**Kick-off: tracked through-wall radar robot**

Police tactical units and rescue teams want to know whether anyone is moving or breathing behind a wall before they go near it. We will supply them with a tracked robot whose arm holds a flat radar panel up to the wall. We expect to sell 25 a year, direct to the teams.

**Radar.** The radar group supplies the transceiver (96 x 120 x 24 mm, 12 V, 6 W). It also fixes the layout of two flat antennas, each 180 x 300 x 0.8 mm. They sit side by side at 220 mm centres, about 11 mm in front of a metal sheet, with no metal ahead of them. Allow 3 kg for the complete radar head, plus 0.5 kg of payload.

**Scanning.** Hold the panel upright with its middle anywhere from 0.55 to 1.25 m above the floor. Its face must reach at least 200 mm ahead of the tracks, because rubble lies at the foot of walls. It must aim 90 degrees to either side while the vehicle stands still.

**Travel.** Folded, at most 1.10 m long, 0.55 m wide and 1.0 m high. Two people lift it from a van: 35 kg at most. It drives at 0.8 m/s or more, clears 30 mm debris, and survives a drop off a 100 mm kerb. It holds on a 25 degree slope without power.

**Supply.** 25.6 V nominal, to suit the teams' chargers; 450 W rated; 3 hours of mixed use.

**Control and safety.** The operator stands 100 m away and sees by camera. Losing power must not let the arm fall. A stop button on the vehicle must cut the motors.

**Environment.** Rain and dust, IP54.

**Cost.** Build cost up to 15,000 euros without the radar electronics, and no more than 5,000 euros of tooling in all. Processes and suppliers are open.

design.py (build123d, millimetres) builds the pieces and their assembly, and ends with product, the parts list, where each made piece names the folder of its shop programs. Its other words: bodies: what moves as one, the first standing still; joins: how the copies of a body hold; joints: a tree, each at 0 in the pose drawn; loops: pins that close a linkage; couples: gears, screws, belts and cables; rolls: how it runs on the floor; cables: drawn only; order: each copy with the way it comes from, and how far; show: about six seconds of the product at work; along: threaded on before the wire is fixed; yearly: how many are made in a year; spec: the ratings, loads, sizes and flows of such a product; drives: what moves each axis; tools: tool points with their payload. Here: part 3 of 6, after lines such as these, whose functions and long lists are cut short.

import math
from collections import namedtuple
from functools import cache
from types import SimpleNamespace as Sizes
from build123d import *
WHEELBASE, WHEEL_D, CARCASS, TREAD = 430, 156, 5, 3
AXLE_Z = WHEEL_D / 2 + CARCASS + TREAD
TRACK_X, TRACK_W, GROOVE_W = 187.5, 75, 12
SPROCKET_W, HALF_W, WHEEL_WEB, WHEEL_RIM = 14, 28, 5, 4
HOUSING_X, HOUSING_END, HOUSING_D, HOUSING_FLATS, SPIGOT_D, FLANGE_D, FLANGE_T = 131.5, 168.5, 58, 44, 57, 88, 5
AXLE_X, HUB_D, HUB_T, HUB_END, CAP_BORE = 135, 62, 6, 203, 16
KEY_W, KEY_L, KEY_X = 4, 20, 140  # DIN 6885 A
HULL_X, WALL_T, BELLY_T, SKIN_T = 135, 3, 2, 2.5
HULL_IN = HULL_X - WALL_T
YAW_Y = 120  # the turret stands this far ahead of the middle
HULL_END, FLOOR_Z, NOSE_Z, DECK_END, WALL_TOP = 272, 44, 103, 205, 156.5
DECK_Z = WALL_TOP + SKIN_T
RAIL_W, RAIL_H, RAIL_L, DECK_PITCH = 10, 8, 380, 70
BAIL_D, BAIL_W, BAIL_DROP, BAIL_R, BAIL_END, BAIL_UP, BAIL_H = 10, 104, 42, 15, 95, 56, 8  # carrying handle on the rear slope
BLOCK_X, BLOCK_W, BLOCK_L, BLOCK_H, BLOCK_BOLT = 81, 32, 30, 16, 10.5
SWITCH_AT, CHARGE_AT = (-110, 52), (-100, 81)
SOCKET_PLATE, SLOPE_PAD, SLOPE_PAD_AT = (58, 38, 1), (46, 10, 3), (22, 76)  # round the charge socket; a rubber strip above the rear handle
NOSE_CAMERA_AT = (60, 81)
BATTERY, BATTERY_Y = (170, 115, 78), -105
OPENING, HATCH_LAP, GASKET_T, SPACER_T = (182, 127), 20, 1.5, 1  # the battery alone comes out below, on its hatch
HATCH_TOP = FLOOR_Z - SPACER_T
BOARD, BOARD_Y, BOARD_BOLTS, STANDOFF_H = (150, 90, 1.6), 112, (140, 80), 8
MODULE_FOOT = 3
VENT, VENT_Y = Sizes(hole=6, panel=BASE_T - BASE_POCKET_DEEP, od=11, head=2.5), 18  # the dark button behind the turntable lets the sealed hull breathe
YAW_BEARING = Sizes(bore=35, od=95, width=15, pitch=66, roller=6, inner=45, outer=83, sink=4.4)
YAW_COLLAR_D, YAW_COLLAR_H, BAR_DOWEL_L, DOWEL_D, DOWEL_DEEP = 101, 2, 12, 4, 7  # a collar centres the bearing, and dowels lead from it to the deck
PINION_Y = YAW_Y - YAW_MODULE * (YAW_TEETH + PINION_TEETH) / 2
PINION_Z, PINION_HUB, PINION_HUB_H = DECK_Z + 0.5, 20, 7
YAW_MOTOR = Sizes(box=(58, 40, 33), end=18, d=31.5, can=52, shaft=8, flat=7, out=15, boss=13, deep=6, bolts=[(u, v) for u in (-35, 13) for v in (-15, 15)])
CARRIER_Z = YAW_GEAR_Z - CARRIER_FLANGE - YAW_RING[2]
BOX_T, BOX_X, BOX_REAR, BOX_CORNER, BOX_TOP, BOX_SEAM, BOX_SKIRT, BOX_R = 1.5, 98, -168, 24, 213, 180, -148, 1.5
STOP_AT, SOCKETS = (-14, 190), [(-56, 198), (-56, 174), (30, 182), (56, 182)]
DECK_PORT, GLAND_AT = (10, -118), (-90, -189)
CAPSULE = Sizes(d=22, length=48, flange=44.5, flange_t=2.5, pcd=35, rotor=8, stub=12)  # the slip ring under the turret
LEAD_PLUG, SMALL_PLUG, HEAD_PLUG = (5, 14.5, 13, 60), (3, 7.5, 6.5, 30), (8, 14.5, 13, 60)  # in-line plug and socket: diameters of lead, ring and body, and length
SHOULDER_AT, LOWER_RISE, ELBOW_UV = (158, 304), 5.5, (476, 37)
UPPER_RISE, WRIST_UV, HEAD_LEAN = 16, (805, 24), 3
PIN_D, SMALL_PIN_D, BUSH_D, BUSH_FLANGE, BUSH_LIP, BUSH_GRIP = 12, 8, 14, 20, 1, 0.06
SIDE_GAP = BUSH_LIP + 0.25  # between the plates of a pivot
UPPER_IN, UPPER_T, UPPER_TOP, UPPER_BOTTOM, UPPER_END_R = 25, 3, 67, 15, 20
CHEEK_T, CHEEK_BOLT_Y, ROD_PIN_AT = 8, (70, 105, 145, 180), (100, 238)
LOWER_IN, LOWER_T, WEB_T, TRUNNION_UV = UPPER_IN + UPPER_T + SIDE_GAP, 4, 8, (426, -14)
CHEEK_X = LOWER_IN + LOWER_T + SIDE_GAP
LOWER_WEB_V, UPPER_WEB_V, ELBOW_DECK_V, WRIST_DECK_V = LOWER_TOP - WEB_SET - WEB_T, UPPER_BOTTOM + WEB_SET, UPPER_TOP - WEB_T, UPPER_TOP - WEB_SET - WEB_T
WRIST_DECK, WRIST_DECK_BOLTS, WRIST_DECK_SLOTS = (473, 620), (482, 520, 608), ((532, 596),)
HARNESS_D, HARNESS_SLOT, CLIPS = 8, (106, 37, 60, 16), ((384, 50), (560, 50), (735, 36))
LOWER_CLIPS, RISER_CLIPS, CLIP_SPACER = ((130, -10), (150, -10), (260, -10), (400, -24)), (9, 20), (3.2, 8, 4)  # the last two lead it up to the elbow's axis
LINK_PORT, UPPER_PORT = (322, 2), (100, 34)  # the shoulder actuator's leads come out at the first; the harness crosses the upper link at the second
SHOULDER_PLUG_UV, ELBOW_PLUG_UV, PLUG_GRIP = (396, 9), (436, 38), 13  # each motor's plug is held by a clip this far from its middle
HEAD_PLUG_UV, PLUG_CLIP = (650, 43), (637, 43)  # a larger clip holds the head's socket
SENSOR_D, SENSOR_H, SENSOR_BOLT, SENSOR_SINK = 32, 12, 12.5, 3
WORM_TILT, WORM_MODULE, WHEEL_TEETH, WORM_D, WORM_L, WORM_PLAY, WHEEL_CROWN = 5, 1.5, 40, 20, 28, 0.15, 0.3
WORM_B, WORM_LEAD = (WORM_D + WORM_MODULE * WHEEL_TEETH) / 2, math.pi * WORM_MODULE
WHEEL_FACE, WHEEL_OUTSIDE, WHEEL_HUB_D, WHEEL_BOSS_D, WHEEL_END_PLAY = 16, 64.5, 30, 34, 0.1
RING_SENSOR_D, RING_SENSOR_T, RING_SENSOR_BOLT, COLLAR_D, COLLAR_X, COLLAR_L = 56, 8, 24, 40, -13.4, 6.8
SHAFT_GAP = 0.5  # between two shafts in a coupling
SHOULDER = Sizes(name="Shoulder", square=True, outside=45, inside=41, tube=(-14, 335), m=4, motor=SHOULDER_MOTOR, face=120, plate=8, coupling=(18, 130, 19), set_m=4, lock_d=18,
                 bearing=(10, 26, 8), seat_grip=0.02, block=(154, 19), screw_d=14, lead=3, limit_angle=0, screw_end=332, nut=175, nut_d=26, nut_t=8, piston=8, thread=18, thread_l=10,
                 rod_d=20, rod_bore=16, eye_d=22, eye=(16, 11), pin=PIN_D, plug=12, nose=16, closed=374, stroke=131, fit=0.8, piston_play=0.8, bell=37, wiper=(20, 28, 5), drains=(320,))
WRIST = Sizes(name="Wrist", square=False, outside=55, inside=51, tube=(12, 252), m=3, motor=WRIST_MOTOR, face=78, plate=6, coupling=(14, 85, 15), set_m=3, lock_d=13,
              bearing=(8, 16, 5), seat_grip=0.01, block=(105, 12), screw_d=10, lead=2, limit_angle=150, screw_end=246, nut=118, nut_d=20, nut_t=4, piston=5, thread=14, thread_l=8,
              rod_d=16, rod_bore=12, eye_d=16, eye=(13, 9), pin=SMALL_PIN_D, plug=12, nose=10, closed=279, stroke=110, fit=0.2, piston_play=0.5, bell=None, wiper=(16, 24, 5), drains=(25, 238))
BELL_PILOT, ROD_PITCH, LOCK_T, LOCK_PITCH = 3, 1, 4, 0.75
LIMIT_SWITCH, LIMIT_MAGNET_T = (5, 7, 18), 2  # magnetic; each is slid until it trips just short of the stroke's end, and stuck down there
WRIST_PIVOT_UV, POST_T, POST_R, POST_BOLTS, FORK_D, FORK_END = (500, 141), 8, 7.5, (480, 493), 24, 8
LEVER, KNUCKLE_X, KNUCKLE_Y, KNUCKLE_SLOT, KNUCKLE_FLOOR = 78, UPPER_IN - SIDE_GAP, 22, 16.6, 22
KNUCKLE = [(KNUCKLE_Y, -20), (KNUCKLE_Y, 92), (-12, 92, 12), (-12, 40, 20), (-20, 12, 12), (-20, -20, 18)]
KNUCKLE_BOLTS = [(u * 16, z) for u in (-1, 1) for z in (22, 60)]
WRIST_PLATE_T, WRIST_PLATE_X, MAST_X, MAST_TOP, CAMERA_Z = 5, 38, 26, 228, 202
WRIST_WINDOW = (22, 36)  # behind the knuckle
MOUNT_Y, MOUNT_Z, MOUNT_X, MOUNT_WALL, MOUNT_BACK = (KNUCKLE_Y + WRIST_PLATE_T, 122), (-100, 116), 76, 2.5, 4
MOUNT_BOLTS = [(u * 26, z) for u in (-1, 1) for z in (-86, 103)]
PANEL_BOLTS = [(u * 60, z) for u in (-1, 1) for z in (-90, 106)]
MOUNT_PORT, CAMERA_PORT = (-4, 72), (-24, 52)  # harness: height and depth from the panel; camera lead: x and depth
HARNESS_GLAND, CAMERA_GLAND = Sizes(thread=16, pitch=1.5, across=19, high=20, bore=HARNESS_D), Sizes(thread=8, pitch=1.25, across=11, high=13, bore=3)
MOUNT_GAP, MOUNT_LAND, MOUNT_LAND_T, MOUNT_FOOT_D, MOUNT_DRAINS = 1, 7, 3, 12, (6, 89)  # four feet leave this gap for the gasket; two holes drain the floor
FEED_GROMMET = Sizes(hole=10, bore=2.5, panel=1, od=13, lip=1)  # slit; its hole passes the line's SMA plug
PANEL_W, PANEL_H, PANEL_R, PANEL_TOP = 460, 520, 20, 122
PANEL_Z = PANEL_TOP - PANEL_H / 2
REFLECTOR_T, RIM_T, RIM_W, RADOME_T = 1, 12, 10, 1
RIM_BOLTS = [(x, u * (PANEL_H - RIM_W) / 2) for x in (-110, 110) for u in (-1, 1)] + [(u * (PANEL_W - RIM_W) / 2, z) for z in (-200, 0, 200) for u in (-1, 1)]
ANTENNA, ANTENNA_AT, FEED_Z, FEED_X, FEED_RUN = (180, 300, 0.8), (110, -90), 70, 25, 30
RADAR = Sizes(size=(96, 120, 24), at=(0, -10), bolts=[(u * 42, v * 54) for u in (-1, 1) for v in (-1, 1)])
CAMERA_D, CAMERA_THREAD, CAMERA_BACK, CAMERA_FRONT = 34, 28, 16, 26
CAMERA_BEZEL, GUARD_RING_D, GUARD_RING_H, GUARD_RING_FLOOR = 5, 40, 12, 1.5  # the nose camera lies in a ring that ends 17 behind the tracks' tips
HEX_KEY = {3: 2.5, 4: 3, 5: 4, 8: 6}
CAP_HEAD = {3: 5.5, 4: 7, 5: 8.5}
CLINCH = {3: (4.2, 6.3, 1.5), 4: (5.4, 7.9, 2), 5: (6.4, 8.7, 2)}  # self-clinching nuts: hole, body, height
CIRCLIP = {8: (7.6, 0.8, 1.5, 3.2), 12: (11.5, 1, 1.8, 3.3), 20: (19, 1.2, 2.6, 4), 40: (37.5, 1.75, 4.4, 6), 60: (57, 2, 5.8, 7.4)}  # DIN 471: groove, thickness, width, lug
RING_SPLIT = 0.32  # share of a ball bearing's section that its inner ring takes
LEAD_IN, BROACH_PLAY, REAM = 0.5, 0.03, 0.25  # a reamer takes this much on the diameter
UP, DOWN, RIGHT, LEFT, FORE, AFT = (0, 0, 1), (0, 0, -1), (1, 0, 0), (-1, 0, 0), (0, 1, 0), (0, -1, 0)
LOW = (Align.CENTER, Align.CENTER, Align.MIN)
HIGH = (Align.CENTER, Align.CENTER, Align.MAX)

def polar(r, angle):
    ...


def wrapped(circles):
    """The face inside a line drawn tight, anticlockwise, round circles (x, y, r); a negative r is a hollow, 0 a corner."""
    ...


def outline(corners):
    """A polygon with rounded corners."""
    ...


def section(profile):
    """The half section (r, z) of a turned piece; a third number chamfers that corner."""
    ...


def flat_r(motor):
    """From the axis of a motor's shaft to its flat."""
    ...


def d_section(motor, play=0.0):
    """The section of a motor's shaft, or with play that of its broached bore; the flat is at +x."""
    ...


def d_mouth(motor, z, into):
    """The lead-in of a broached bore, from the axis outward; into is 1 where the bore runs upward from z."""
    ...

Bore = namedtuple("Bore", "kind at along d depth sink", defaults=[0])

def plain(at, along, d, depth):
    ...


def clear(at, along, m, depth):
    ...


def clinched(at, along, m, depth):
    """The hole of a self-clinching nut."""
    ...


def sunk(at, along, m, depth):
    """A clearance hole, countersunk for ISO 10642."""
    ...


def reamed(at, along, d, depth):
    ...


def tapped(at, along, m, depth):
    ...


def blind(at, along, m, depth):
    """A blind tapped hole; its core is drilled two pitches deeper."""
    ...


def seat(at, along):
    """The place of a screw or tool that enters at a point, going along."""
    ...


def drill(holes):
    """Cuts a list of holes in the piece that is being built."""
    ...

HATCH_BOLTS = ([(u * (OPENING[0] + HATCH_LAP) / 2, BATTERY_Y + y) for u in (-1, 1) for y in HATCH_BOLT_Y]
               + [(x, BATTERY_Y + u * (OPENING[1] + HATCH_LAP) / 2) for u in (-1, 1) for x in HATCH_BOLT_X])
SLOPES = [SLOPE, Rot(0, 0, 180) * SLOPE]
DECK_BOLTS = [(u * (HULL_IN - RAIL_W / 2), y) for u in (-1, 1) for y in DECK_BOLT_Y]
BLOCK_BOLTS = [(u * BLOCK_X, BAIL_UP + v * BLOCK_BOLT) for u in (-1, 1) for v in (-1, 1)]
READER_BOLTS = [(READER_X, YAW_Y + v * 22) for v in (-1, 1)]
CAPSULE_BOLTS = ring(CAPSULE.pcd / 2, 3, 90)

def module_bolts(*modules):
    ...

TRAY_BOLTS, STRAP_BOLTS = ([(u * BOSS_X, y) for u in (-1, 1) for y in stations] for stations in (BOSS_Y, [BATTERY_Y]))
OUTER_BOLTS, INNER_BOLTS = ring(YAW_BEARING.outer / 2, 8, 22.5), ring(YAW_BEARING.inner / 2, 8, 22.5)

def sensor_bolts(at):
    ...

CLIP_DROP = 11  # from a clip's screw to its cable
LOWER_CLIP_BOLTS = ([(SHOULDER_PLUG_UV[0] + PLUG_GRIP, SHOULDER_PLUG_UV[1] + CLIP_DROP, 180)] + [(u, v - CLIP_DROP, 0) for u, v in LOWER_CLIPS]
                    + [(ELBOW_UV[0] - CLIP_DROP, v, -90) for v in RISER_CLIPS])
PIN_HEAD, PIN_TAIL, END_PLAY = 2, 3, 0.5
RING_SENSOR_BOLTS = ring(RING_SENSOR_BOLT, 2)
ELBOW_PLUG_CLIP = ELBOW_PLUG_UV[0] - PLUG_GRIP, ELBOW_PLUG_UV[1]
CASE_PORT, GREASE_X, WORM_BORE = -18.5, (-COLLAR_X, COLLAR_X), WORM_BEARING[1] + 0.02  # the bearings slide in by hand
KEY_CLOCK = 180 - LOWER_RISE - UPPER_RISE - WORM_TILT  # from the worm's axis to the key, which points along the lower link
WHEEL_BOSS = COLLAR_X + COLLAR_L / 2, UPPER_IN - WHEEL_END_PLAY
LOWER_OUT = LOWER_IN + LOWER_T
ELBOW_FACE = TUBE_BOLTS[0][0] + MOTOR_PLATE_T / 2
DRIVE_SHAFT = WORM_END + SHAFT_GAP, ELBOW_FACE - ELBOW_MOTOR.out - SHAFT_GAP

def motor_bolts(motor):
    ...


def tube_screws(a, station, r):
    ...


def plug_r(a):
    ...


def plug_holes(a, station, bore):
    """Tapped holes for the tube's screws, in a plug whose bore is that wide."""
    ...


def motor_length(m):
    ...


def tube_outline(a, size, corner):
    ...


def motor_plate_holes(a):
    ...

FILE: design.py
def make_motor_plate(a):
    """In the loose square tube it is a bell that sits on the bearing block, and so keeps the motor in line with the screw."""
    r, bore, top, rim = plug_r(a), a.motor.boss / 2, a.face + a.plate, a.block[0] + BELL_PILOT
    front = [(r, rim, LEAD_IN), (a.bell / 2, rim, 0.3), (a.bell / 2, top)] if a.bell else [(r, top, LEAD_IN)]
    with BuildPart() as plate:
        revolve(section([(bore, a.face, 0.3), (r, a.face, LEAD_IN), *front, (bore, top)]), Axis.Z)
        drill(motor_plate_holes(a))
    return plate.part


def bearing_block_holes(a):
    return plug_holes(a, "block", a.bearing[1] - 4)


def make_bearing_block(a):
    """Two ball bearings stand back to back against its rib, and take the screw's push and pull."""
    (start, length), r, bore, width = a.block, plug_r(a), (a.bearing[1] - a.seat_grip) / 2, a.bearing[2]
    back = [(a.bell / 2 - 0.02, start, 0.3), (a.bell / 2 - 0.02, start + BELL_PILOT), (r, start + BELL_PILOT, LEAD_IN)] if a.bell else [(r, start, LEAD_IN)]
    with BuildPart() as block:
        revolve(section([(bore, start, 0.3), *back, (r, start + length, LEAD_IN), (bore, start + length, 0.3), (bore, start + length - width),
                         (bore - 2, start + length - width), (bore - 2, start + width), (bore, start + width)]), Axis.Z)
        drill(bearing_block_holes(a))
    return block.part


def coupling_holes(a):
    d, start, length = a.coupling
    return [tapped((d / 2, 0, start + share * length), LEFT, a.set_m, d / 2 - 1) for share in (0.25, 0.75)]


def make_coupling(a):
    """The flat of its bore carries the torque; the set screws only take up the play."""
    d, start, length = a.coupling
    with BuildPart() as coupling:
        revolve(section(d_mouth(a.motor, start, 1) + [(d / 2, start, LEAD_IN), (d / 2, start + length, LEAD_IN)] + d_mouth(a.motor, start + length, -1)[::-1]), Axis.Z)
        extrude(Pos(0, 0, start) * d_section(a.motor, BROACH_PLAY), length, mode=Mode.SUBTRACT)
        drill(coupling_holes(a))
    return coupling.part


def make_piston(a):
    """Guides the inner end of the push tube; the lead screw's nut clamps it."""
    r, bore, start = (a.inside - a.piston_play) / 2, a.thread / 2 + 0.1, a.nut + a.nut_t
    with BuildPart() as piston:
        revolve(section([(bore, start), (r, start, 1), (r, start + a.piston, 1), (bore, start + a.piston)]), Axis.Z)
    return piston.part


def rod_span(a):
    return a.nut + a.nut_t + a.piston, a.closed - a.eye[0]


def make_push_tube(a):
    (start, end), r, bore, thread, deep = rod_span(a), a.rod_d / 2, a.rod_bore / 2, a.thread / 2, a.thread_l + 2
    mouth = [(thread, 0), (thread, deep), (thread - ROD_PITCH / 2, deep), (thread - ROD_PITCH / 2, deep + 3 * ROD_PITCH), (bore, deep + 3 * ROD_PITCH)]
    with BuildPart() as tube:
        revolve(section([(r, start), (r, end, 0.4)] + [(x, end - z) for x, z in mouth] + [(x, start + z) for x, z in mouth[::-1]]), Axis.Z)
    return tube.part


def eye_holes(a):
    return [Bore("reamed", (0, a.eye_d / 2, 0), AFT, a.pin, a.eye_d)]


EYE_RELIEF = 2.65


def make_eye(a):
    (back, front), r, thread = a.eye, a.eye_d / 2, a.thread / 2
    with BuildPart() as eye:
        revolve(section([(0, -back - a.thread_l), (thread, -back - a.thread_l, 0.7), (thread, -back - EYE_RELIEF), (thread - 0.8, -back - EYE_RELIEF), (thread - 0.8, -back), (r, -back), (r, front, 3), (0, front)]), Axis.Z)
        drill(eye_holes(a))
    return eye.part


def nose_holes(a):
    return plug_holes(a, "nose", a.rod_d)


def make_nose(a):
    """The push tube slides in it, behind a wiper."""
    with BuildPart() as nose:
        extrude(Pos(0, 0, a.tube[1]) * tube_outline(a, a.outside, 3), a.nose)
        with Locations((0, 0, a.tube[1])):
            Cylinder(plug_r(a), a.plug, align=HIGH)
        with Locations(seat((0, 0, a.tube[1] - a.plug), UP)):
            CounterSinkHole(a.rod_d / 2 + 0.1, a.rod_d / 2 + 0.1 + LEAD_IN, a.plug + a.nose, 90)
        with Locations((0, 0, a.tube[1] + a.nose)):
            CounterSinkHole(a.wiper[1] / 2, a.wiper[1] / 2 + LEAD_IN, a.wiper[2], 90)
        drill(nose_holes(a))
    return nose.part


WRIST_POST_HOLES = ([reamed((*WRIST_PIVOT_UV, POST_T), DOWN, SMALL_PIN_D, POST_T), tapped((WRIST_PIVOT_UV[0], WRIST_PIVOT_UV[1] + POST_R, POST_T / 2), AFT, 3, POST_R - 1)]
                    + [blind((u, WRIST_DECK_V + WEB_T, POST_T / 2), FORE, 4, 9.5) for u in POST_BOLTS])


def make_wrist_post():
    u, v = WRIST_PIVOT_UV
    with BuildPart() as post:
        extrude(wrapped([(WRIST_DECK[0] + 1, WRIST_DECK_V + WEB_T, 0), (u, WRIST_DECK_V + WEB_T, 0), (u + 30, v - 32, -30), (u, v, POST_R), (u - 8, v - 30, 12)]), POST_T)
        drill(WRIST_POST_HOLES)
    return post.part


# =============================================================== Radar head
KNUCKLE_HOLES = ([reamed((0, v, KNUCKLE_X), DOWN, d, 2 * KNUCKLE_X) for v, d in ((0, PIN_D), (LEVER, SMALL_PIN_D))] + [tapped((0, -20, 0), FORE, 5, 19)]
                 + [blind((KNUCKLE_Y, v, x), LEFT, 5, 12.3) for x, v in KNUCKLE_BOLTS])


def make_knuckle():
    """Drawn in side view: x forward, y up."""
    with BuildPart() as knuckle:
        extrude(outline(KNUCKLE), KNUCKLE_X, both=True)
        with Locations((0, KNUCKLE_FLOOR, 0)):
            Box(100, 100, KNUCKLE_SLOT, align=(Align.CENTER, Align.MIN, Align.CENTER), mode=Mode.SUBTRACT)
        drill(KNUCKLE_HOLES)
    return knuckle.part


# The rest of the head is drawn as seen from behind: x to the right, y up, z toward the viewer.
WRIST_PLATE_HOLES = ([sunk((*at, 0), UP, 5, WRIST_PLATE_T) for at in KNUCKLE_BOLTS] + [clear((*at, 0), UP, 5, WRIST_PLATE_T) for at in MOUNT_BOLTS]
                     + [plain((0, CAMERA_Z, 0), UP, CAMERA_THREAD + 0.3, WRIST_PLATE_T)])


def make_wrist_plate():
    half = [(WRIST_PLATE_X, MOUNT_Z[0], 3), (WRIST_PLATE_X, MOUNT_Z[1], 3), (MAST_X, MOUNT_Z[1] + 8, 6), (MAST_X, MAST_TOP, MAST_X - 1)]
    with BuildPart() as plate:
        with BuildSketch():
            add(outline(half + [(-x, z, r) for x, z, r in half[::-1]]))
            RectangleRounded(*WRIST_WINDOW, 5, mode=Mode.SUBTRACT)
        extrude(amount=WRIST_PLATE_T)
        drill(WRIST_PLATE_HOLES)
    return plate.part


MOUNT_DEEP, INSERT_D, INSERT_L, INSERT_BOSS, BOSS_DEEP, WELL_D = MOUNT_Y[1] - MOUNT_Y[0], 6, 8, 14, 13, 10
WELL_LIP = 22  # this far from the panel each well opens to the side, while the slanted wall is still 2 thick


def mount_plan(inset, front, back):
    """The mount's plan, from z = front to back: wide at the panel, as narrow as the wrist plate behind."""
    half = lambda z: MOUNT_X + (WRIST_PLATE_X - MOUNT_X) * z / MOUNT_DEEP - inset
    return Plane.XZ * outline([(-half(front), front), (half(front), front), (half(back), back), (-half(back), back)])


def mount_land():
    """The face on which the gasket lies: a frame that widens round the panel's four screws."""
    (low, high), x, pad = MOUNT_Z, MOUNT_X - MOUNT_LAND, INSERT_BOSS + 5
    half = [(x - pad, low + MOUNT_LAND), (x - pad, low + pad), (x, low + pad), (x, high - pad), (x - pad, high - pad), (x - pad, high - MOUNT_LAND)]
    with BuildSketch() as land:
        with Locations((0, (low + high) / 2)):
            RectangleRounded(2 * (MOUNT_X - MOUNT_GAP), high - low, 1)
        add(outline([(*at, 2) for at in half + [(-u, v) for u, v in half[::-1]]]), mode=Mode.SUBTRACT)
    return land.face()


MOUNT_SLANT = Vector(MOUNT_DEEP, 0, WRIST_PLATE_X - MOUNT_X).normalized()  # into the left wall
GLAND_HOLES = [plain((-MOUNT_X + (MOUNT_X - WRIST_PLATE_X) * MOUNT_PORT[1] / MOUNT_DEEP, *MOUNT_PORT), MOUNT_SLANT, HARNESS_GLAND.thread + 0.3, MOUNT_WALL * MOUNT_SLANT.X),
               plain((CAMERA_PORT[0], MOUNT_Z[1], CAMERA_PORT[1]), AFT, CAMERA_GLAND.thread + 0.3, MOUNT_WALL)]


def make_radar_mount():
    """The panel's four screws go in from behind, each down a well. Both leads come in through glands."""
    low, high = MOUNT_Z
    body = extrude(Pos(0, low) * mount_plan(0, MOUNT_GAP, MOUNT_DEEP), high - low, dir=FORE)
    wells, outward = [Pos(x, z) * Rot(0, 0, 0 if x > 0 else 180) for x, z in PANEL_BOLTS], (Align.MIN, Align.CENTER, Align.MIN)
    with BuildPart() as mount:
        add(body)
        extrude(Pos(0, low + MOUNT_WALL) * mount_plan(MOUNT_WALL, -1, MOUNT_DEEP - MOUNT_BACK), high - low - 2 * MOUNT_WALL, dir=FORE, mode=Mode.SUBTRACT)
        extrude(mount_land(), MOUNT_GAP + MOUNT_LAND_T)
        with Locations(*wells):
            Box(INSERT_BOSS + 6, INSERT_BOSS + 4, BOSS_DEEP, align=LOW)
            Cylinder(INSERT_BOSS / 2, MOUNT_DEEP, align=LOW)
            Box(WELL_D, INSERT_BOSS, MOUNT_DEEP, align=outward)
        with Locations(*[(x, z, MOUNT_DEEP) for x, z in MOUNT_BOLTS]):
            Cylinder(INSERT_BOSS / 2, BOSS_DEEP, align=HIGH)
        add(body, mode=Mode.INTERSECT)
        with Locations(*PANEL_BOLTS):
            Cylinder(MOUNT_FOOT_D / 2, MOUNT_GAP, align=LOW)
        with Locations(*[well * Pos(0, 0, WELL_LIP) for well in wells]):
            Box(WELL_D, WELL_D, MOUNT_DEEP, align=outward, mode=Mode.SUBTRACT)
        drill([hole for x, z in PANEL_BOLTS for hole in (clear((x, z, 0), UP, 5, BOSS_DEEP), plain((x, z, BOSS_DEEP), UP, WELL_D, MOUNT_DEEP))]
              + [plain((x, z, MOUNT_DEEP), DOWN, INSERT_D, INSERT_L + 2) for x, z in MOUNT_BOLTS]
              + GLAND_HOLES + [plain((0, low, z), FORE, 3, MOUNT_WALL) for z in MOUNT_DRAINS])
    return mount.part


def make_mount_gasket():
    """Closed-cell foam, squeezed by a third between the mount and the reflector."""
    with BuildPart() as gasket:
        with BuildSketch():
            add(mount_land())
            with Locations(*PANEL_BOLTS):
                Circle(MOUNT_FOOT_D / 2, mode=Mode.SUBTRACT)
        extrude(amount=GASKET_T)
    return gasket.part


FEEDS = [(u * FEED_X, FEED_Z - PANEL_Z) for u in (-1, 1)]
PANEL_MOUNT_BOLTS = [(x, z - PANEL_Z) for x, z in PANEL_BOLTS]
RADAR_BOLTS = [(x, z - PANEL_Z) for x, z in module_bolts(RADAR)]
REFLECTOR_HOLES = ([clear((*at, 0), UP, 3, REFLECTOR_T) for at in RIM_BOLTS] + [plain((*at, 0), UP, FEED_GROMMET.hole, REFLECTOR_T) for at in FEEDS]
                   + [clinched((*at, 0), UP, m, REFLECTOR_T) for m, places in ((3, RADAR_BOLTS), (5, PANEL_MOUNT_BOLTS)) for at in places])


def make_panel_sheet(thickness, holes=()):
    with BuildPart() as sheet:
        with BuildSketch():
            RectangleRounded(PANEL_W, PANEL_H, PANEL_R)
        extrude(amount=thickness)
        if holes:
            drill(holes)
    return sheet.part


def make_reflector():
    return make_panel_sheet(REFLECTOR_T, REFLECTOR_HOLES)


def make_radome():
    return make_panel_sheet(RADOME_T)


RIM_HOLES = [tapped((*at, RIM_T), DOWN, 3, RIM_T) for at in RIM_BOLTS]


def make_panel_rim():
    with BuildPart() as rim:
        with BuildSketch():
            RectangleRounded(PANEL_W, PANEL_H, PANEL_R)
            RectangleRounded(PANEL_W - 2 * RIM_W, PANEL_H - 2 * RIM_W, PANEL_R - RIM_W, mode=Mode.SUBTRACT)
        extrude(amount=RIM_T)
        drill(RIM_HOLES)
    return rim.part


ANTENNA_FEED = (0, ANTENNA[1] / 2 - 15)
ANTENNAS = [(u * ANTENNA_AT[0], ANTENNA_AT[1]) for u in (-1, 1)]
ANTENNA_PADS = [(x, y + ANTENNA_FEED[1]) for x, y in ANTENNAS]

def make_panel_foam():
    """The panel's core, bonded to reflector and radome."""
    with BuildPart() as foam:
        with BuildSketch():
            RectangleRounded(PANEL_W - 2 * RIM_W - 1, PANEL_H - 2 * RIM_W - 1, PANEL_R - RIM_W)
            with Locations(*RADAR_BOLTS, *PANEL_MOUNT_BOLTS):
                Circle(6, mode=Mode.SUBTRACT)
            for start, end in zip(FEEDS, ANTENNA_PADS):  # ways for the coaxial lines
                knee = end[0], end[1] + FEED_RUN, 6
                add([wrapped([(*start, 8), knee]), wrapped([knee, (*end, 7)])], mode=Mode.SUBTRACT)
        extrude(amount=RIM_T)
        with BuildSketch():
            add(antenna_beds())
        extrude(amount=ANTENNA[2], mode=Mode.SUBTRACT)
    return foam.part


def antenna_beds():
    with BuildSketch() as beds:
        with Locations(*ANTENNAS):
            RectangleRounded(ANTENNA[0] + 8, ANTENNA[1] + 8, 12)
    return beds.faces()


def make_antenna_board():
    with BuildPart() as board:
        Box(*ANTENNA, align=LOW)
    return board.part


# =============================================================== Bought parts
@cache
def make_screw(kind, m, length):
    """ISO4762 cap, DIN7984 low cap, ISO7380 button, ISO10642 countersunk and ISO4026 set screws."""
    r, tip = m / 2, [(0, -length), (m / 2, -length, 0.12 * m)]
    head, top, key = {"ISO4762": ([(r, 0), (CAP_HEAD.get(m, 0) / 2, 0), (CAP_HEAD.get(m, 0) / 2, m, 0.1 * m)], m, HEX_KEY[m]),
                      "DIN7984": ([(r, 0), (CAP_HEAD.get(m, 0) / 2, 0), (CAP_HEAD.get(m, 0) / 2, 0.7 * m, 0.05 * m)], 0.7 * m, 0.62 * m),
                      "ISO7380": ([(r, 0), (0.95 * m, 0), (0.95 * m, 0.08 * m), (0.86 * m, 0.22 * m), (0.66 * m, 0.43 * m), (0.42 * m, 0.55 * m)], 0.55 * m, 0.62 * m),
                      "ISO10642": ([(r, -0.62 * m), (1.12 * m, 0)], 0, 0.62 * m),
                      "ISO4026": ([(r, 0)], 0, r)}[kind]
    with BuildPart() as screw:
        revolve(section(tip + head + [(0, top)]), Axis.Z)
        with BuildSketch(Plane.XY.offset(top)):
            RegularPolygon(key / 2, 6, major_radius=False)
        extrude(amount=-0.4 * m, mode=Mode.SUBTRACT)
    return screw.part


def make_ring(bore, od, width):
    with BuildPart() as part:
        Cylinder(od / 2, width, align=LOW)
        Cylinder(bore / 2, width, align=LOW, mode=Mode.SUBTRACT)
    return part.part


def raceway(r, width, deep):
    """The corners, from below upward, of a groove in which the balls run."""
    return [(r, 0.3 * width), (r - deep, 0.4 * width), (r - deep, 0.6 * width), (r, 0.7 * width)] if deep else []


def make_inner_ring(bearing, deep=0):
    bore, od, width = bearing
    r = (bore + RING_SPLIT * (od - bore)) / 2
    with BuildPart() as part:
        revolve(section([(bore / 2, 0), (r, 0), *raceway(r, width, deep), (r, width), (bore / 2, width)]), Axis.Z)
    return part.part


def make_outer_ring(bearing, deep=0):
    """With the balls and shields, which stand back from its faces."""
    bore, od, width = bearing
    inner, race = (bore + RING_SPLIT * (od - bore)) / 2 + 0.05, (od - RING_SPLIT * (od - bore)) / 2
    with BuildPart() as part:
        revolve(section([(inner, 0.3), (race, 0.3), (race, 0), (od / 2, 0), (od / 2, width), (race, width), (race, width - 0.3), (inner, width - 0.3), *raceway(inner, width, deep)[::-1]]), Axis.Z)
    return part.part


def make_lip_seal(seal):
    r, od, width = seal[0] / 2, seal[1] / 2, seal[2]
    with BuildPart() as part:
        revolve(section([(r + 0.8, width), (od, width), (od, 0, 0.4), (od - 1.2, 0), (od - 1.2, width - 1.2), (r + 2, width - 1.2), (r + 2, 0.8), (r + 0.6, 0.8), (r, 1.4), (r, 1.8)]), Axis.Z)
    return part.part


@cache
def make_clinch_nut(m):
    hole, body, height = CLINCH[m]
    with BuildPart() as nut:
        revolve(section([(m / 2, -0.9), (hole / 2, -0.9), (hole / 2, 0), (body / 2, 0), (body / 2, height), (m / 2, height)]), Axis.Z)
    return nut.part


def make_lock_nut(a):
    with BuildPart() as nut:
        Cylinder(a.lock_d / 2, LOCK_T, align=HIGH)
        Cylinder(a.bearing[0] / 2, LOCK_T, align=HIGH, mode=Mode.SUBTRACT)
        with PolarLocations(a.lock_d / 2, 4):
            Box(a.lock_d / 6, a.lock_d / 6, LOCK_T, align=HIGH, mode=Mode.SUBTRACT)
    return nut.part


def make_bung():
    """Rubber, an eighth wider than its hole."""
    with BuildPart() as bung:
        revolve(section([(0, 3), (4.5, 3, 0.5), (4.5, 0), (3.1, 0), (3.1, -6, 0.8), (0, -6)]), Axis.Z)
    return bung.part


def make_vent():
    """Its barb snaps under the wall. The membrane and the ways under its cap are left out"""
    r = VENT.hole / 2
    with BuildPart() as vent:
        revolve(section([(0, VENT.head), (VENT.od / 2, VENT.head, 1), (VENT.od / 2, 0), (r, 0), (r, -VENT.panel), (r + 0.4, -VENT.panel), (r - 0.3, -VENT.panel - 3), (r - 1, -VENT.panel - 3), (r - 1, 1), (0, 1)]), Axis.Z)
    return vent.part


def make_circlip(d):
    groove, thickness, width, lug = CIRCLIP[d]
    with BuildPart() as clip:
        with BuildSketch():
            with Locations((0, 0.2 * width)):
                Circle(groove / 2 + 0.8 * width)
            Rectangle(0.3 * d + 2 * lug, groove / 2 + lug + 1, align=(Align.CENTER, Align.MAX))
            Circle(groove / 2 + lug, mode=Mode.INTERSECT)
            Circle(groove / 2, mode=Mode.SUBTRACT)
            Rectangle(0.3 * d, d + lug, align=(Align.CENTER, Align.MAX), mode=Mode.SUBTRACT)
        extrude(amount=thickness)
    return clip.part


def make_insert():
    with BuildPart() as insert:
        Cylinder(INSERT_D / 2, INSERT_L, align=HIGH)
        Hole(2.5)
    return insert.part


def make_dowel(length):
    with BuildPart() as pin:
        Cylinder(DOWEL_D / 2, length, align=LOW)
        chamfer(pin.edges().filter_by(GeomType.CIRCLE), 0.1 * DOWEL_D)
    return pin.part


def make_spring_pin(d, length):
    """ISO 8752, as it sits in its hole; free, it is over a tenth wider. Its slot faces +y, in the line of the load."""
    with BuildPart() as pin:
        Cylinder(d / 2, length, align=LOW)
        chamfer(pin.edges().filter_by(GeomType.CIRCLE), 0.1 * d)
        Cylinder(0.3 * d, length, align=LOW, mode=Mode.SUBTRACT)
        Box(0.12 * d, d, length, align=(Align.CENTER, Align.MIN, Align.MIN), mode=Mode.SUBTRACT)
    return pin.part


def make_key(width=KEY_W, length=KEY_L):
    with BuildPart() as key:
        with BuildSketch(Plane.YZ):
            SlotOverall(length, width, rotation=90)
        extrude(amount=width)
    return key.part


def make_hub_cap():
    with BuildPart() as cap:
        revolve(section([(0, 2), (6, 1.6), (CAP_BORE / 2 + 1.5, 0.6), (CAP_BORE / 2 + 1.5, 0), (CAP_BORE / 2 + 0.04, 0), (CAP_BORE / 2 + 0.04, -5, 0.4), (CAP_BORE / 2 - 1, -5), (CAP_BORE / 2 - 1, 0), (0, 0)]), Axis.Z)
    return cap.part


MOTOR_PLUG = 4


def lead_outlet(m):
    """The mouth of the sleeve from which a motor's lead leaves, along z."""
    return seat((m.outlet, 0, -motor_length(m) - MOTOR_PLUG), UP)


def make_gear_motor(m):
    """Gearbox, motor, brake and encoder behind the face at z = 0."""
    r, can = m.d / 2, m.d / 2 - 0.2 - (m.d > 50) * 1.8
    with BuildPart() as motor:
        revolve(section([(0, -m.deep), (m.shaft / 2 + 0.05, -m.deep), (m.shaft / 2 + 0.05, m.boss_h), (m.boss / 2 - 0.02, m.boss_h, 0.3), (m.boss / 2 - 0.02, 0), (r, 0, 0.4), (r, -m.gear),
                         (can, -m.gear), (can, -m.gear - m.can, 0.5), (0, -m.gear - m.can)]), Axis.Z)
        with Locations((0, 0, -m.gear - m.can)):
            if m.brake:
                Cylinder(can - 1, m.brake, align=HIGH)
            if m.encoder:
                Cylinder(0.9 * can, m.brake + m.encoder, align=HIGH)
        with Locations(lead_outlet(m)):
            Cylinder(m.lead / 2 + 1, MOTOR_PLUG, align=HIGH)
        drill([plain((*at, 0), DOWN, m.m, m.deep) for at in motor_bolts(m)])
    return motor.part


def make_motor_shaft(m, inside=None):
    """With a flat at +x, or a keyway."""
    r = m.shaft / 2 - 0.01
    with BuildPart() as shaft:
        revolve(section([(0, -(inside or m.deep)), (r, -(inside or m.deep)), (r, m.out, 0.4), (0, m.out)]), Axis.Z)
        if m.flat:
            with Locations((flat_r(m), 0, m.out)):
                Box(4, m.shaft, m.out - 3, align=(Align.MIN, Align.CENTER, Align.MAX), mode=Mode.SUBTRACT)
        else:
            with Locations((m.shaft / 2 - 2.5, 0, KEY_X + KEY_L / 2 - HOUSING_X)):
                add(make_key(), mode=Mode.SUBTRACT)
    return shaft.part


def make_yaw_motor():
    m = YAW_MOTOR
    length, width, height = m.box
    with BuildPart() as motor:
        with Locations((m.end - length / 2, 0, 0)):
            Box(length, width, height, align=HIGH)
        fillet(motor.edges().filter_by(Axis.Z), 3)
        Cylinder(m.boss / 2 - 0.02, 2, align=LOW)
        with Locations(seat((m.end - length, 0, -height / 2), LEFT)):
            Cylinder(m.d / 2, m.can, align=HIGH)
            Box(8, 8, m.can + MOTOR_PLUG, align=HIGH)
        drill([plain((0, 0, 2), DOWN, m.shaft + 0.1, 22)] + [plain((*at, 0), DOWN, 4, m.deep) for at in m.bolts])
    return motor.part


def make_yaw_outer_ring():
    b = YAW_BEARING
    p, h, mid = b.pitch / 2 + 0.25, 0.7 * b.roller, b.width / 2
    with BuildPart() as part:
        revolve(section([(p, 0), (b.od / 2, 0, 0.7), (b.od / 2, b.width, 0.7), (p, b.width), (p, mid + h), (p + h, mid), (p, mid - h)]), Axis.Z)
        drill([hole for at in OUTER_BOLTS for hole in (clear((*at, 0), UP, 4, b.width), plain((*at, 0), UP, 8, b.sink))])
    return part.part


def make_yaw_inner_ring():
    """The row of crossed rollers is drawn as one ridge."""
    b = YAW_BEARING
    p, h, mid = b.pitch / 2, 0.7 * b.roller, b.width / 2
    with BuildPart() as part:
        revolve(section([(b.bore / 2, 0, 0.7), (p - 0.25, 0), (p - 0.25, mid - h), (p, mid - h), (p + h, mid), (p, mid + h), (p - 0.25, mid + h), (p - 0.25, b.width), (b.bore / 2, b.width, 0.7)]), Axis.Z)
        drill([plain((*at, 0), UP, 4, b.width) for at in INNER_BOLTS])
    return part.part


def make_yaw_reader():
    with BuildPart() as reader:
        Box(14, 52, 2, align=LOW)
        Box(14, 20, CARRIER_Z - DECK_Z - 0.5, align=LOW)
        drill([clear((0, y - YAW_Y, 2), DOWN, 3, 2) for _, y in READER_BOLTS])
    return reader.part


def make_slip_ring():
    """The capsule's case, with its brushes; its flange's face is at z = 0."""
    c = CAPSULE
    with BuildPart() as case:
        revolve(section([(0, -c.length), (c.d / 2, -c.length, 0.5), (c.d / 2, -c.flange_t), (c.flange / 2, -c.flange_t), (c.flange / 2, 0),
                         (c.rotor / 2 + 0.05, 0), (c.rotor / 2 + 0.05, 2 - c.length), (0, 2 - c.length)]), Axis.Z)
        drill([clear((*at, 0), DOWN, 3, c.flange_t) for at in CAPSULE_BOLTS])
    return case.part


def make_slip_ring_rotor():
    """The harness is made of its wires. A rubber ring in the yaw carrier turns it, so they carry no torque."""
    with BuildPart() as rotor:
        with Locations((0, 0, CAPSULE.stub)):
            Cylinder(CAPSULE.rotor / 2, CAPSULE.length - 2 + CAPSULE.stub, align=HIGH)
    return rotor.part


def make_lead_screw(a):
    """Its thread is drawn plain; the end is machined for the bearings, their lock nut and the coupling."""
    start, journal, r, shoulder = a.face + a.motor.out + SHAFT_GAP, a.bearing[0] / 2, a.motor.shaft / 2 - 0.01, sum(a.block)
    step = a.block[0] - LOCK_T - 0.5
    with BuildPart() as screw:
        revolve(section([(0, start), (r, start, 0.3), (r, step), (journal, step, 0.3), (journal, shoulder), (a.screw_d / 2, shoulder), (a.screw_d / 2, a.screw_end, 1), (0, a.screw_end)]), Axis.Z)
        with Locations((flat_r(a.motor), 0, start)):
            Box(4, 2 * journal, step - 0.2 - start, align=(Align.MIN, Align.CENTER, Align.MIN), mode=Mode.SUBTRACT)
    return screw.part


def make_lead_nut(a):
    bore, end = a.screw_d / 2 + 0.05, rod_span(a)[0] + a.thread_l
    with BuildPart() as nut:
        revolve(section([(bore, a.nut), (a.nut_d / 2, a.nut, 0.5), (a.nut_d / 2, a.nut + a.nut_t), (a.thread / 2, a.nut + a.nut_t), (a.thread / 2, end, 0.5), (bore, end)]), Axis.Z)
    return nut.part


MAGNET_D, MAGNET_T = 10, 2.5


def make_angle_sensor():
    with BuildPart() as sensor:
        room = PIN_TAIL + MAGNET_T + 1
        revolve(section([(0, room), (9.6, room), (9.6, 0), (SENSOR_D / 2, 0), (SENSOR_D / 2, SENSOR_H, 1.5), (0, SENSOR_H)]), Axis.Z)
        drill([hole for at in sensor_bolts((0, 0)) for hole in (clear((*at, SENSOR_H), DOWN, 3, SENSOR_H), plain((*at, SENSOR_H), DOWN, 6, SENSOR_SINK))])
    return sensor.part


def make_magnet():
    with BuildPart() as magnet:
        Cylinder(MAGNET_D / 2, MAGNET_T, align=LOW)
    return magnet.part


def make_ring_sensor():
    bore = WHEEL_BOSS_D / 2 + 0.1
    with BuildPart() as sensor:
        revolve(section([(bore, 0), (RING_SENSOR_D / 2, 0), (RING_SENSOR_D / 2, RING_SENSOR_T, 0.5), (bore, RING_SENSOR_T)]), Axis.Z)
        drill([plain((*at, 0), UP, 3, 7) for at in RING_SENSOR_BOLTS])
    return sensor.part


COLLAR_SCREW = (-COLLAR_D / 2, 0, COLLAR_X)


def make_ring_sensor_rotor():
    """Its sleeve fills the hub from the wheel's boss to the left bush, and so keeps the throat under the worm."""
    r, back, start, end = WHEEL_HUB_D / 2, -WHEEL_BOSS[1], COLLAR_X - COLLAR_L / 2, WHEEL_BOSS[0]
    with BuildPart() as rotor:
        revolve(section([(r, back), (WHEEL_BOSS_D / 2, back), (WHEEL_BOSS_D / 2, start), (COLLAR_D / 2, start), (COLLAR_D / 2, end), (r, end, LEAD_IN)]), Axis.Z)
        drill([plain(COLLAR_SCREW, RIGHT, 3, COLLAR_D / 2)])
    return rotor.part


def make_module(m, fins=0):
    """A cased electronic unit on a foot plate, with a terminal strip on top."""
    width, length, height = m.size
    edge = [10 if any(abs(at[k]) > m.size[k] / 2 - 8 for at in m.bolts) else 0 for k in (0, 1)]
    if all(edge):
        edge[0] = 0
    with BuildPart() as module:
        Box(width, length, MODULE_FOOT, align=LOW)
        Box(width - 2 * edge[0], length - 2 * edge[1], height - 5, align=LOW)
        fillet(module.edges().filter_by(Axis.Z), 2)
        Box(min(width - 2 * edge[0] - 6, 50), 9, height, align=LOW)
        if fins:
            with Locations((0, 0, height - 5)):
                with GridLocations(8, 30, fins, 2):
                    Box(2, 16, 5, align=LOW)
        drill([clear((*at, 0), UP, 3, MODULE_FOOT) for at in m.bolts])
    return module.part


def make_battery():
    with BuildPart() as battery:
        Box(*BATTERY, align=LOW)
        fillet(battery.edges().filter_by(Axis.Z), 4)
        with Locations((50, BATTERY[1] / 2 - 14, BATTERY[2])):
            Box(24, 12, 8, align=LOW)  # keyed power plug
    return battery.part


def make_standoff():
    with BuildPart() as standoff:
        with BuildSketch():
            RegularPolygon(2.75, 6, major_radius=False)
        extrude(amount=STANDOFF_H)
        Cylinder(1.5, 6, align=HIGH)
        drill([plain((0, 0, STANDOFF_H), DOWN, 3, 6)])
    return standoff.part


def make_panel_nut(thread, across, height):
    with BuildPart() as nut:
        with BuildSketch():
            RegularPolygon(across / 2, 6, major_radius=False)
            Circle(thread / 2, mode=Mode.SUBTRACT)
        extrude(amount=height)
    return nut.part


# Panel fittings seat on the panel's outer face at z = 0, and their nut goes on from inside; only the main switch sits behind its panel, with the nut outside.
def make_socket():
    with BuildPart() as socket:
        revolve(section([(0, -14), (6, -14), (6, -9), (8, -9), (8, 0), (10.5, 0), (10.5, 9, 1.5), (0, 9)]), Axis.Z)
    return socket.part


def make_stop_body():
    with BuildPart() as body:
        revolve(section([(0, -30), (7.5, -30), (7.5, -9), (8, -9), (8, 0), (10, 0), (10, 5, 0.5), (6.1, 5), (6.1, 0), (0, 0)]), Axis.Z)
    return body.part


def make_stop_head():
    with BuildPart() as head:
        revolve(section([(0, 3), (6, 3), (6, 11), (20, 11), (20, 21), (0, 21)]), Axis.Z)
        fillet(head.edges().sort_by(Axis.Z)[-1], 6)
    return head.part


def make_main_switch():
    with BuildPart() as switch:
        Box(17.5, 29, 22, align=HIGH)
        Cylinder(6, 10, align=LOW)
        with Locations(Pos(0, 0, 8) * Rot(-10, 0, 0)):
            Cone(1.8, 2.6, 18, align=LOW)  # the lever, thrown to "on"
        with Locations((0, -9.5, -22), (0, 9.5, -22)):
            Box(6.3, 0.8, 7, align=HIGH)
    return switch.part


def make_grommet(g):
    bore, r, od = g.bore / 2, g.hole / 2, g.od / 2
    with BuildPart() as grommet:
        revolve(section([(bore, g.lip, 0.4), (od, g.lip, 0.7), (od, 0), (r, 0), (r, -g.panel), (od, -g.panel), (od, -g.panel - g.lip, 0.7), (bore, -g.panel - g.lip, 0.4)]), Axis.Z)
    return grommet.part


def make_line_plug(lead, d, body, length):
    """A plug in its socket, with the lead along z; the ring in the middle locks them."""
    half = [(lead / 2, length / 2), (lead / 2 + 1, length / 2), (body / 2, 0.3 * length), (body / 2, 0.12 * length), (d / 2, 0.12 * length, 0.4)]
    with BuildPart() as plug:
        revolve(section(half + [(r, -z, *edge) for r, z, *edge in half[::-1]]), Axis.Z)
    return plug.part


def make_limit_switch(a):
    """Its sole has the shape of the actuator's tube."""
    high, wide, length = LIMIT_SWITCH
    with BuildPart() as switch:
        with BuildSketch(Plane.XY.offset(-length / 2)):
            with Locations((a.outside / 2 + high / 2 - 1, 0)):
                RectangleRounded(high + 2, wide, 1)
            add(tube_outline(a, a.outside, 3), mode=Mode.SUBTRACT)
        extrude(amount=length)
    return switch.part


def make_gland(g):
    r, cap = g.thread / 2, g.across / 2
    with BuildPart() as gland:
        with BuildSketch():
            RegularPolygon(cap, 6, major_radius=False)
        extrude(amount=3.5)
        revolve(section([(0, -8), (r, -8), (r, 5.5), (cap, 5.5), (cap, g.high, 2.5), (0, g.high)]), Axis.Z)
        Hole(g.bore / 2)
    return gland.part


def make_camera(front):
    """It stands that far out of its panel."""
    r = CAMERA_THREAD / 2
    with BuildPart() as camera:
        revolve(section([(0, -CAMERA_BACK), (r, -CAMERA_BACK, 1), (r, 0), (CAMERA_D / 2, 0), (CAMERA_D / 2, front, 1), (r, front), (r, front - 3), (0, front - 3)]), Axis.Z)
    return camera.part


def make_camera_window():
    with BuildPart() as window:
        Cylinder(CAMERA_THREAD / 2, 2, align=LOW)
    return window.part


def make_pad(size, stud=0):
    with BuildPart() as pad:
        Box(*size, align=LOW)
        fillet(pad.edges().filter_by(Axis.Z), 4)
        chamfer(pad.faces().sort_by(Axis.Z)[-1].edges(), 1.5)
        if stud:
            Cylinder(stud / 2, 8, align=HIGH)
    return pad.part


CLIP_T = 1.2


def make_cable_clip(d):
    """A P-clip: the cable runs along x, the screw stands at the origin."""
    rise = d / 2 + CLIP_T
    with BuildPart() as clip:
        with BuildSketch(Plane.YZ):
            with Locations((CLIP_DROP, rise)):
                Circle(rise)
            with Locations((-5, 0)):
                Rectangle(CLIP_DROP + 5, 2 * CLIP_T, align=Align.MIN)
            with Locations((CLIP_DROP, rise)):
                Circle(d / 2, mode=Mode.SUBTRACT)
        extrude(amount=5, both=True)
        drill([clear((0, 0, 0), UP, 3, 2 * CLIP_T)])
    return clip.part


# =============================================================== Where things go
def point(frame, *local):
    return (frame * Pos(*local)).position


def way(frame, local):
    return point(frame, *local) - frame.position


def strut(rear, front):
    """The frame of an actuator between two pins."""
    along = (front - rear).normalized()
    return Location(Plane(origin=rear, x_dir=Vector(RIGHT).cross(along), z_dir=along))


FLIP = Rot(180, 0, 0)
PROFILE = Location(Plane(origin=(0, 0, 0), x_dir=FORE, z_dir=RIGHT))
SIDES = [PROFILE, Rot(0, 0, 180) * PROFILE]
AXLES = [side * Pos(u * WHEELBASE / 2, AXLE_Z, 0) for side in SIDES for u in (-1, 1)]  # right drive, right idler, left drive, left idler
DRIVES = [axle * Pos(0, 0, HOUSING_X) for axle in AXLES[::2]]
YAW = Pos(0, YAW_Y, 0)
YAW_DRIVE = Pos(0, PINION_Y, WALL_TOP)
LOWER = Location(Plane(origin=(0, *SHOULDER_AT), x_dir=(0, *polar(1, 180 - LOWER_RISE)), z_dir=LEFT))
UPPER = Location(Plane(origin=point(LOWER, *ELBOW_UV), x_dir=(0, *polar(1, UPPER_RISE)), z_dir=RIGHT))
CASE = UPPER * Rot(0, 0, WORM_TILT)
WORM = CASE * Location(Plane(origin=(0, WORM_B, 0), x_dir=AFT, z_dir=RIGHT))
ELBOW = CASE * Rot(0, 0, KEY_CLOCK)
HEAD = Pos(point(UPPER, *WRIST_UV)) * Rot(-HEAD_LEAN, 0, 0)
SHOULDER.ends = point(LOWER, *TRUNNION_UV), Vector(0, *ROD_PIN_AT)
WRIST.ends = point(UPPER, *WRIST_PIVOT_UV), point(HEAD, 0, 0, LEVER)
ACTUATORS = SHOULDER, WRIST
for actuator in ACTUATORS:
    actuator.frame = strut(*actuator.ends)
    actuator.out = (actuator.ends[1] - actuator.ends[0]).length - actuator.closed
    actuator.rod = actuator.frame * Pos(0, 0, actuator.out)


def behind(y):
    """A plane of the head, y ahead of the wrist, seen from behind."""
    return HEAD * Pos(0, y, 0) * Plane.XZ.location


def pin_place(at, grip):
    """A pivot pin: its head on the right, its circlip on the left."""
    return seat((grip / 2, at.Y, at.Z), RIGHT)


def both_ends(at, half, inward):
    return [seat((u * half, at.Y, at.Z), (-u if inward else u, 0, 0)) for u in (1, -1)]


def side_screws(frame, half, bolts):
    return [frame * seat((*at, u * half), (0, 0, -u)) for u in (1, -1) for at in bolts]


def web_place(frame, v):
    """A web whose lower face lies at height v in its link."""
    return frame * Pos(0, v, 0) * Rot(-90, 0, 0)


PANEL_Y = MOUNT_Y[1] + REFLECTOR_T
PANEL = behind(PANEL_Y) * Pos(0, PANEL_Z)
HEAD_GLANDS = [behind(MOUNT_Y[1]) * seat(hole.at, hole.along) for hole in GLAND_HOLES]
HEAD_GLAND_NUTS = [at * Pos(0, 0, -hole.depth) * FLIP for at, hole in zip(HEAD_GLANDS, GLAND_HOLES)]
UPPER_OUT, CHEEK_OUT = UPPER_IN + UPPER_T, CHEEK_X + CHEEK_T
HANDLES = [slope * Pos(0, BAIL_UP, BAIL_H) * Rot(math.degrees(math.asin((BAIL_H - BAIL_D / 2) / BAIL_DROP)), 0, 0) for slope in SLOPES]
CHARGE_SEAT = Pos(CHARGE_AT[0], -HULL_END, CHARGE_AT[1]) * Plane.XZ.location
SOCKET_SEATS = [CHARGE_SEAT * Pos(0, 0, SOCKET_PLATE[2])] + [seat((x, BOX_REAR, z), FORE) for x, z in SOCKETS]
STOP_SEAT, GLAND_SEAT = seat((STOP_AT[0], BOX_REAR, STOP_AT[1]), FORE), Pos(*GLAND_AT, DECK_Z)
NOSE_SEAT = seat((NOSE_CAMERA_AT[0], HULL_END, NOSE_CAMERA_AT[1]), AFT)
CAMERAS = [NOSE_SEAT * Pos(0, 0, GUARD_RING_FLOOR), behind(MOUNT_Y[0]) * Pos(0, CAMERA_Z) * FLIP]
BASE_PINS = [pin_place(LOWER.position, 2 * CHEEK_OUT), pin_place(SHOULDER.ends[1], 2 * CHEEK_OUT)]
TRUNNION_PIN, WRIST_PIN = LOWER * Pos(*TRUNNION_UV, -LOWER_OUT) * Rot(0, 0, 180), pin_place(HEAD.position, 2 * UPPER_OUT)
FORK_PIN, LEVER_PIN = pin_place(WRIST.ends[0], FORK_D), pin_place(WRIST.ends[1], 2 * KNUCKLE_X)
SENSORS = [PROFILE * Pos(*SHOULDER_AT, -CHEEK_OUT) * FLIP, UPPER * Pos(*WRIST_UV, -UPPER_OUT) * FLIP]
CLIP_SEATS = [UPPER * Pos(u, v - CLIP_DROP, -UPPER_OUT) * Rot(0, 180, 0) for u, v in (*CLIPS, PLUG_CLIP)]
SPACER_SEATS = ([UPPER * Pos(ELBOW_PLUG_CLIP[0], ELBOW_PLUG_CLIP[1] - CLIP_DROP, -UPPER_OUT) * Rot(0, 180, 0)]
                + [LOWER * Pos(u, v, -LOWER_OUT) * Rot(0, 0, turn) * Rot(0, 180, 0) for u, v, turn in LOWER_CLIP_BOLTS])
RAISED_SEATS = [at * Pos(0, 0, CLIP_SPACER[2]) for at in SPACER_SEATS]
PINION = Pos(0, PINION_Y, PINION_Z) * Rot(0, 0, -90)
ELBOW_MOTOR_FACE = WORM * Pos(0, 0, ELBOW_FACE) * FLIP
ELBOW_MOTOR_CASE = ELBOW_MOTOR_FACE * Rot(0, 0, 180)  # its lead in line with the cap's grommet
EYE_SLEEVE, TRUNNION_SLEEVE = CHEEK_X - SHOULDER.eye_d / 2 - 0.3, LOWER_IN - SHOULDER.outside / 2 - SIDE_GAP - 0.1
CLIP_GAP = END_PLAY + 0.05
ELBOW_COUPLINGS = [WORM * Pos(0, 0, end + u * SHAFT_GAP / 2 - SHOULDER.coupling[1] - SHOULDER.coupling[2] / 2) for end, u in zip(DRIVE_SHAFT, (-1, 1))]
WHEEL_FACE_X = TRACK_X + SPROCKET_W / 2 + WHEEL_WEB
HARNESS_X, HEAD_PLUG_X = (-UPPER_OUT - CLIP_T - d / 2 for d in (HARNESS_D, HEAD_PLUG[2]))
LOWER_RUN_X, LOWER_PLUG_X = (-LOWER_OUT - CLIP_SPACER[2] - CLIP_T - d / 2 for d in (HARNESS_D, LEAD_PLUG[2]))
# The straight runs of cable on which the in-line plugs sit
SHOULDER_RUN = [point(LOWER, SHOULDER_PLUG_UV[0] + u, SHOULDER_PLUG_UV[1], LOWER_PLUG_X) for u in (-34, 34)]
ELBOW_RUN = [point(UPPER, ELBOW_PLUG_UV[0] + u, ELBOW_PLUG_UV[1], HEAD_PLUG_X - CLIP_SPACER[2]) for u in (49, -49)]
WRIST_RUN = [point(UPPER, u, v, HARNESS_X) for u, v in ((505, 75), (490, 130))]
LIMIT_RUNS = [[point(LOWER, u, SHOULDER_PLUG_UV[1] - 3, LOWER_PLUG_X - 1) for u in (266, LINK_PORT[0] - 3.5)],
              [point(WRIST.frame * Rot(0, 0, WRIST.limit_angle), WRIST.outside / 2 + SMALL_PLUG[1] / 2 + 0.3, 0, WRIST.nut + WRIST.nut_t - z) for z in (62, 22)]]
SENSOR_RUNS = [[point(YAW, -20, y, 244) for y in (34, 84)], [point(CASE, a, 0, CASE_PORT) for a in (88, 42)], [point(UPPER, u, 21, HARNESS_X) for u in (610, 760)]]
HEAD_RUN = [point(UPPER, HEAD_PLUG_UV[0] + u, HEAD_PLUG_UV[1], HEAD_PLUG_X) for u in (-40, 40)]


def midway(start, end):
    return seat((start + end) / 2, start - end)


def on_axles(x, turn=Pos()):
    return [axle * Pos(0, 0, x) * turn for axle in AXLES]


def set_screw(frame, z, flat, length):
    """A set screw at +x whose tip bears on a flat."""
    return frame * seat((flat + length, 0, z), LEFT)


def coupling_screws(a, frame):
    return [set_screw(frame, hole.at[2], flat_r(a.motor), a.set_m + 1) for hole in coupling_holes(a)]


def limit_places(a):
    """Over the piston's magnet, at both ends of the stroke."""
    return [a.frame * Rot(0, 0, a.limit_angle) * Pos(0, 0, a.nut + a.nut_t + out) for out in (0, a.stroke)]


def actuator_places(a):
    at, motor, (start, length), width = a.frame, a.frame * Pos(0, 0, a.face), a.block, a.bearing[2]
    bearings = [at * Pos(0, 0, start), at * Pos(0, 0, start + length - width)]
    places = {
        "tube": [at], "tail": [at], "motor plate": [at], "bearing block": [at], "nose": [at], "motor": [motor], "bearing outer ring": bearings,
        "motor screw": [at * Pos(*p, a.face + a.plate) for p in motor_bolts(a.motor)],
        "tube screw": [at * seat(*p) for station in ("tail", "plate", "block") for p in tube_screws(a, station, a.outside / 2)],
        "nose screw": [at * seat(*p) for p in tube_screws(a, "nose", a.outside / 2)],
        "motor shaft": [motor], "coupling": [at], "lead screw": [at], "bearing inner ring": bearings, "lock nut": [at * Pos(0, 0, start)],
        "coupling screw": coupling_screws(a, at),
        "gasket": [at * Pos(0, 0, a.tube[0]), at * Pos(0, 0, a.tube[1]) * FLIP], "wiper": [at * Pos(0, 0, a.tube[1] + a.nose) * FLIP],
        "limit switch": limit_places(a), "piston magnet": [a.rod * Pos(0, 0, a.nut + a.nut_t - LIMIT_MAGNET_T)],
        "nut": [a.rod], "piston": [a.rod], "push tube": [a.rod], "eye": [a.rod * Pos(0, 0, a.closed)]}
    return {f"{a.name} {name}": where for name, where in places.items()}


PLACES = {
    # hull
    "Belly": [Pos()], "Hull wall": [side * Pos(0, 0, HULL_IN) for side in SIDES], "Deck rail": [Pos(u * (HULL_IN - RAIL_W / 2), 0, WALL_TOP) for u in (1, -1)],
    "Hatch": [Pos(0, 0, HATCH_TOP - BELLY_T)], "Hatch gasket": [Pos(0, 0, HATCH_TOP)], "Hatch washer": [Pos(*at, HATCH_TOP) for at in HATCH_BOLTS],
    "Hatch screw": [Pos(*at, HATCH_TOP - BELLY_T) * FLIP for at in HATCH_BOLTS], "Hatch nut": [Pos(*at, FLOOR_Z + BELLY_T) for at in HATCH_BOLTS],
    "Floor boss": [Pos(*at, FLOOR_Z + BELLY_T) for at in TRAY_BOLTS + STRAP_BOLTS], "Deck": [Pos()], "Deck screw": [Pos(*at, DECK_Z) for at in DECK_BOLTS],
    "Handle": HANDLES, "Handle block": [slope * Pos(u * BLOCK_X, BAIL_UP) for slope in SLOPES for u in (1, -1)], "Handle screw": [slope * Pos(*at, -SKIN_T) * FLIP for slope in SLOPES for at in BLOCK_BOLTS],
    # running gear
    "Track": [side * Pos(0, AXLE_Z, TRACK_X) for side in SIDES], "Sprocket": on_axles(TRACK_X - SPROCKET_W / 2),
    "Wheel half": on_axles(TRACK_X - SPROCKET_W / 2, FLIP) + on_axles(TRACK_X + SPROCKET_W / 2),
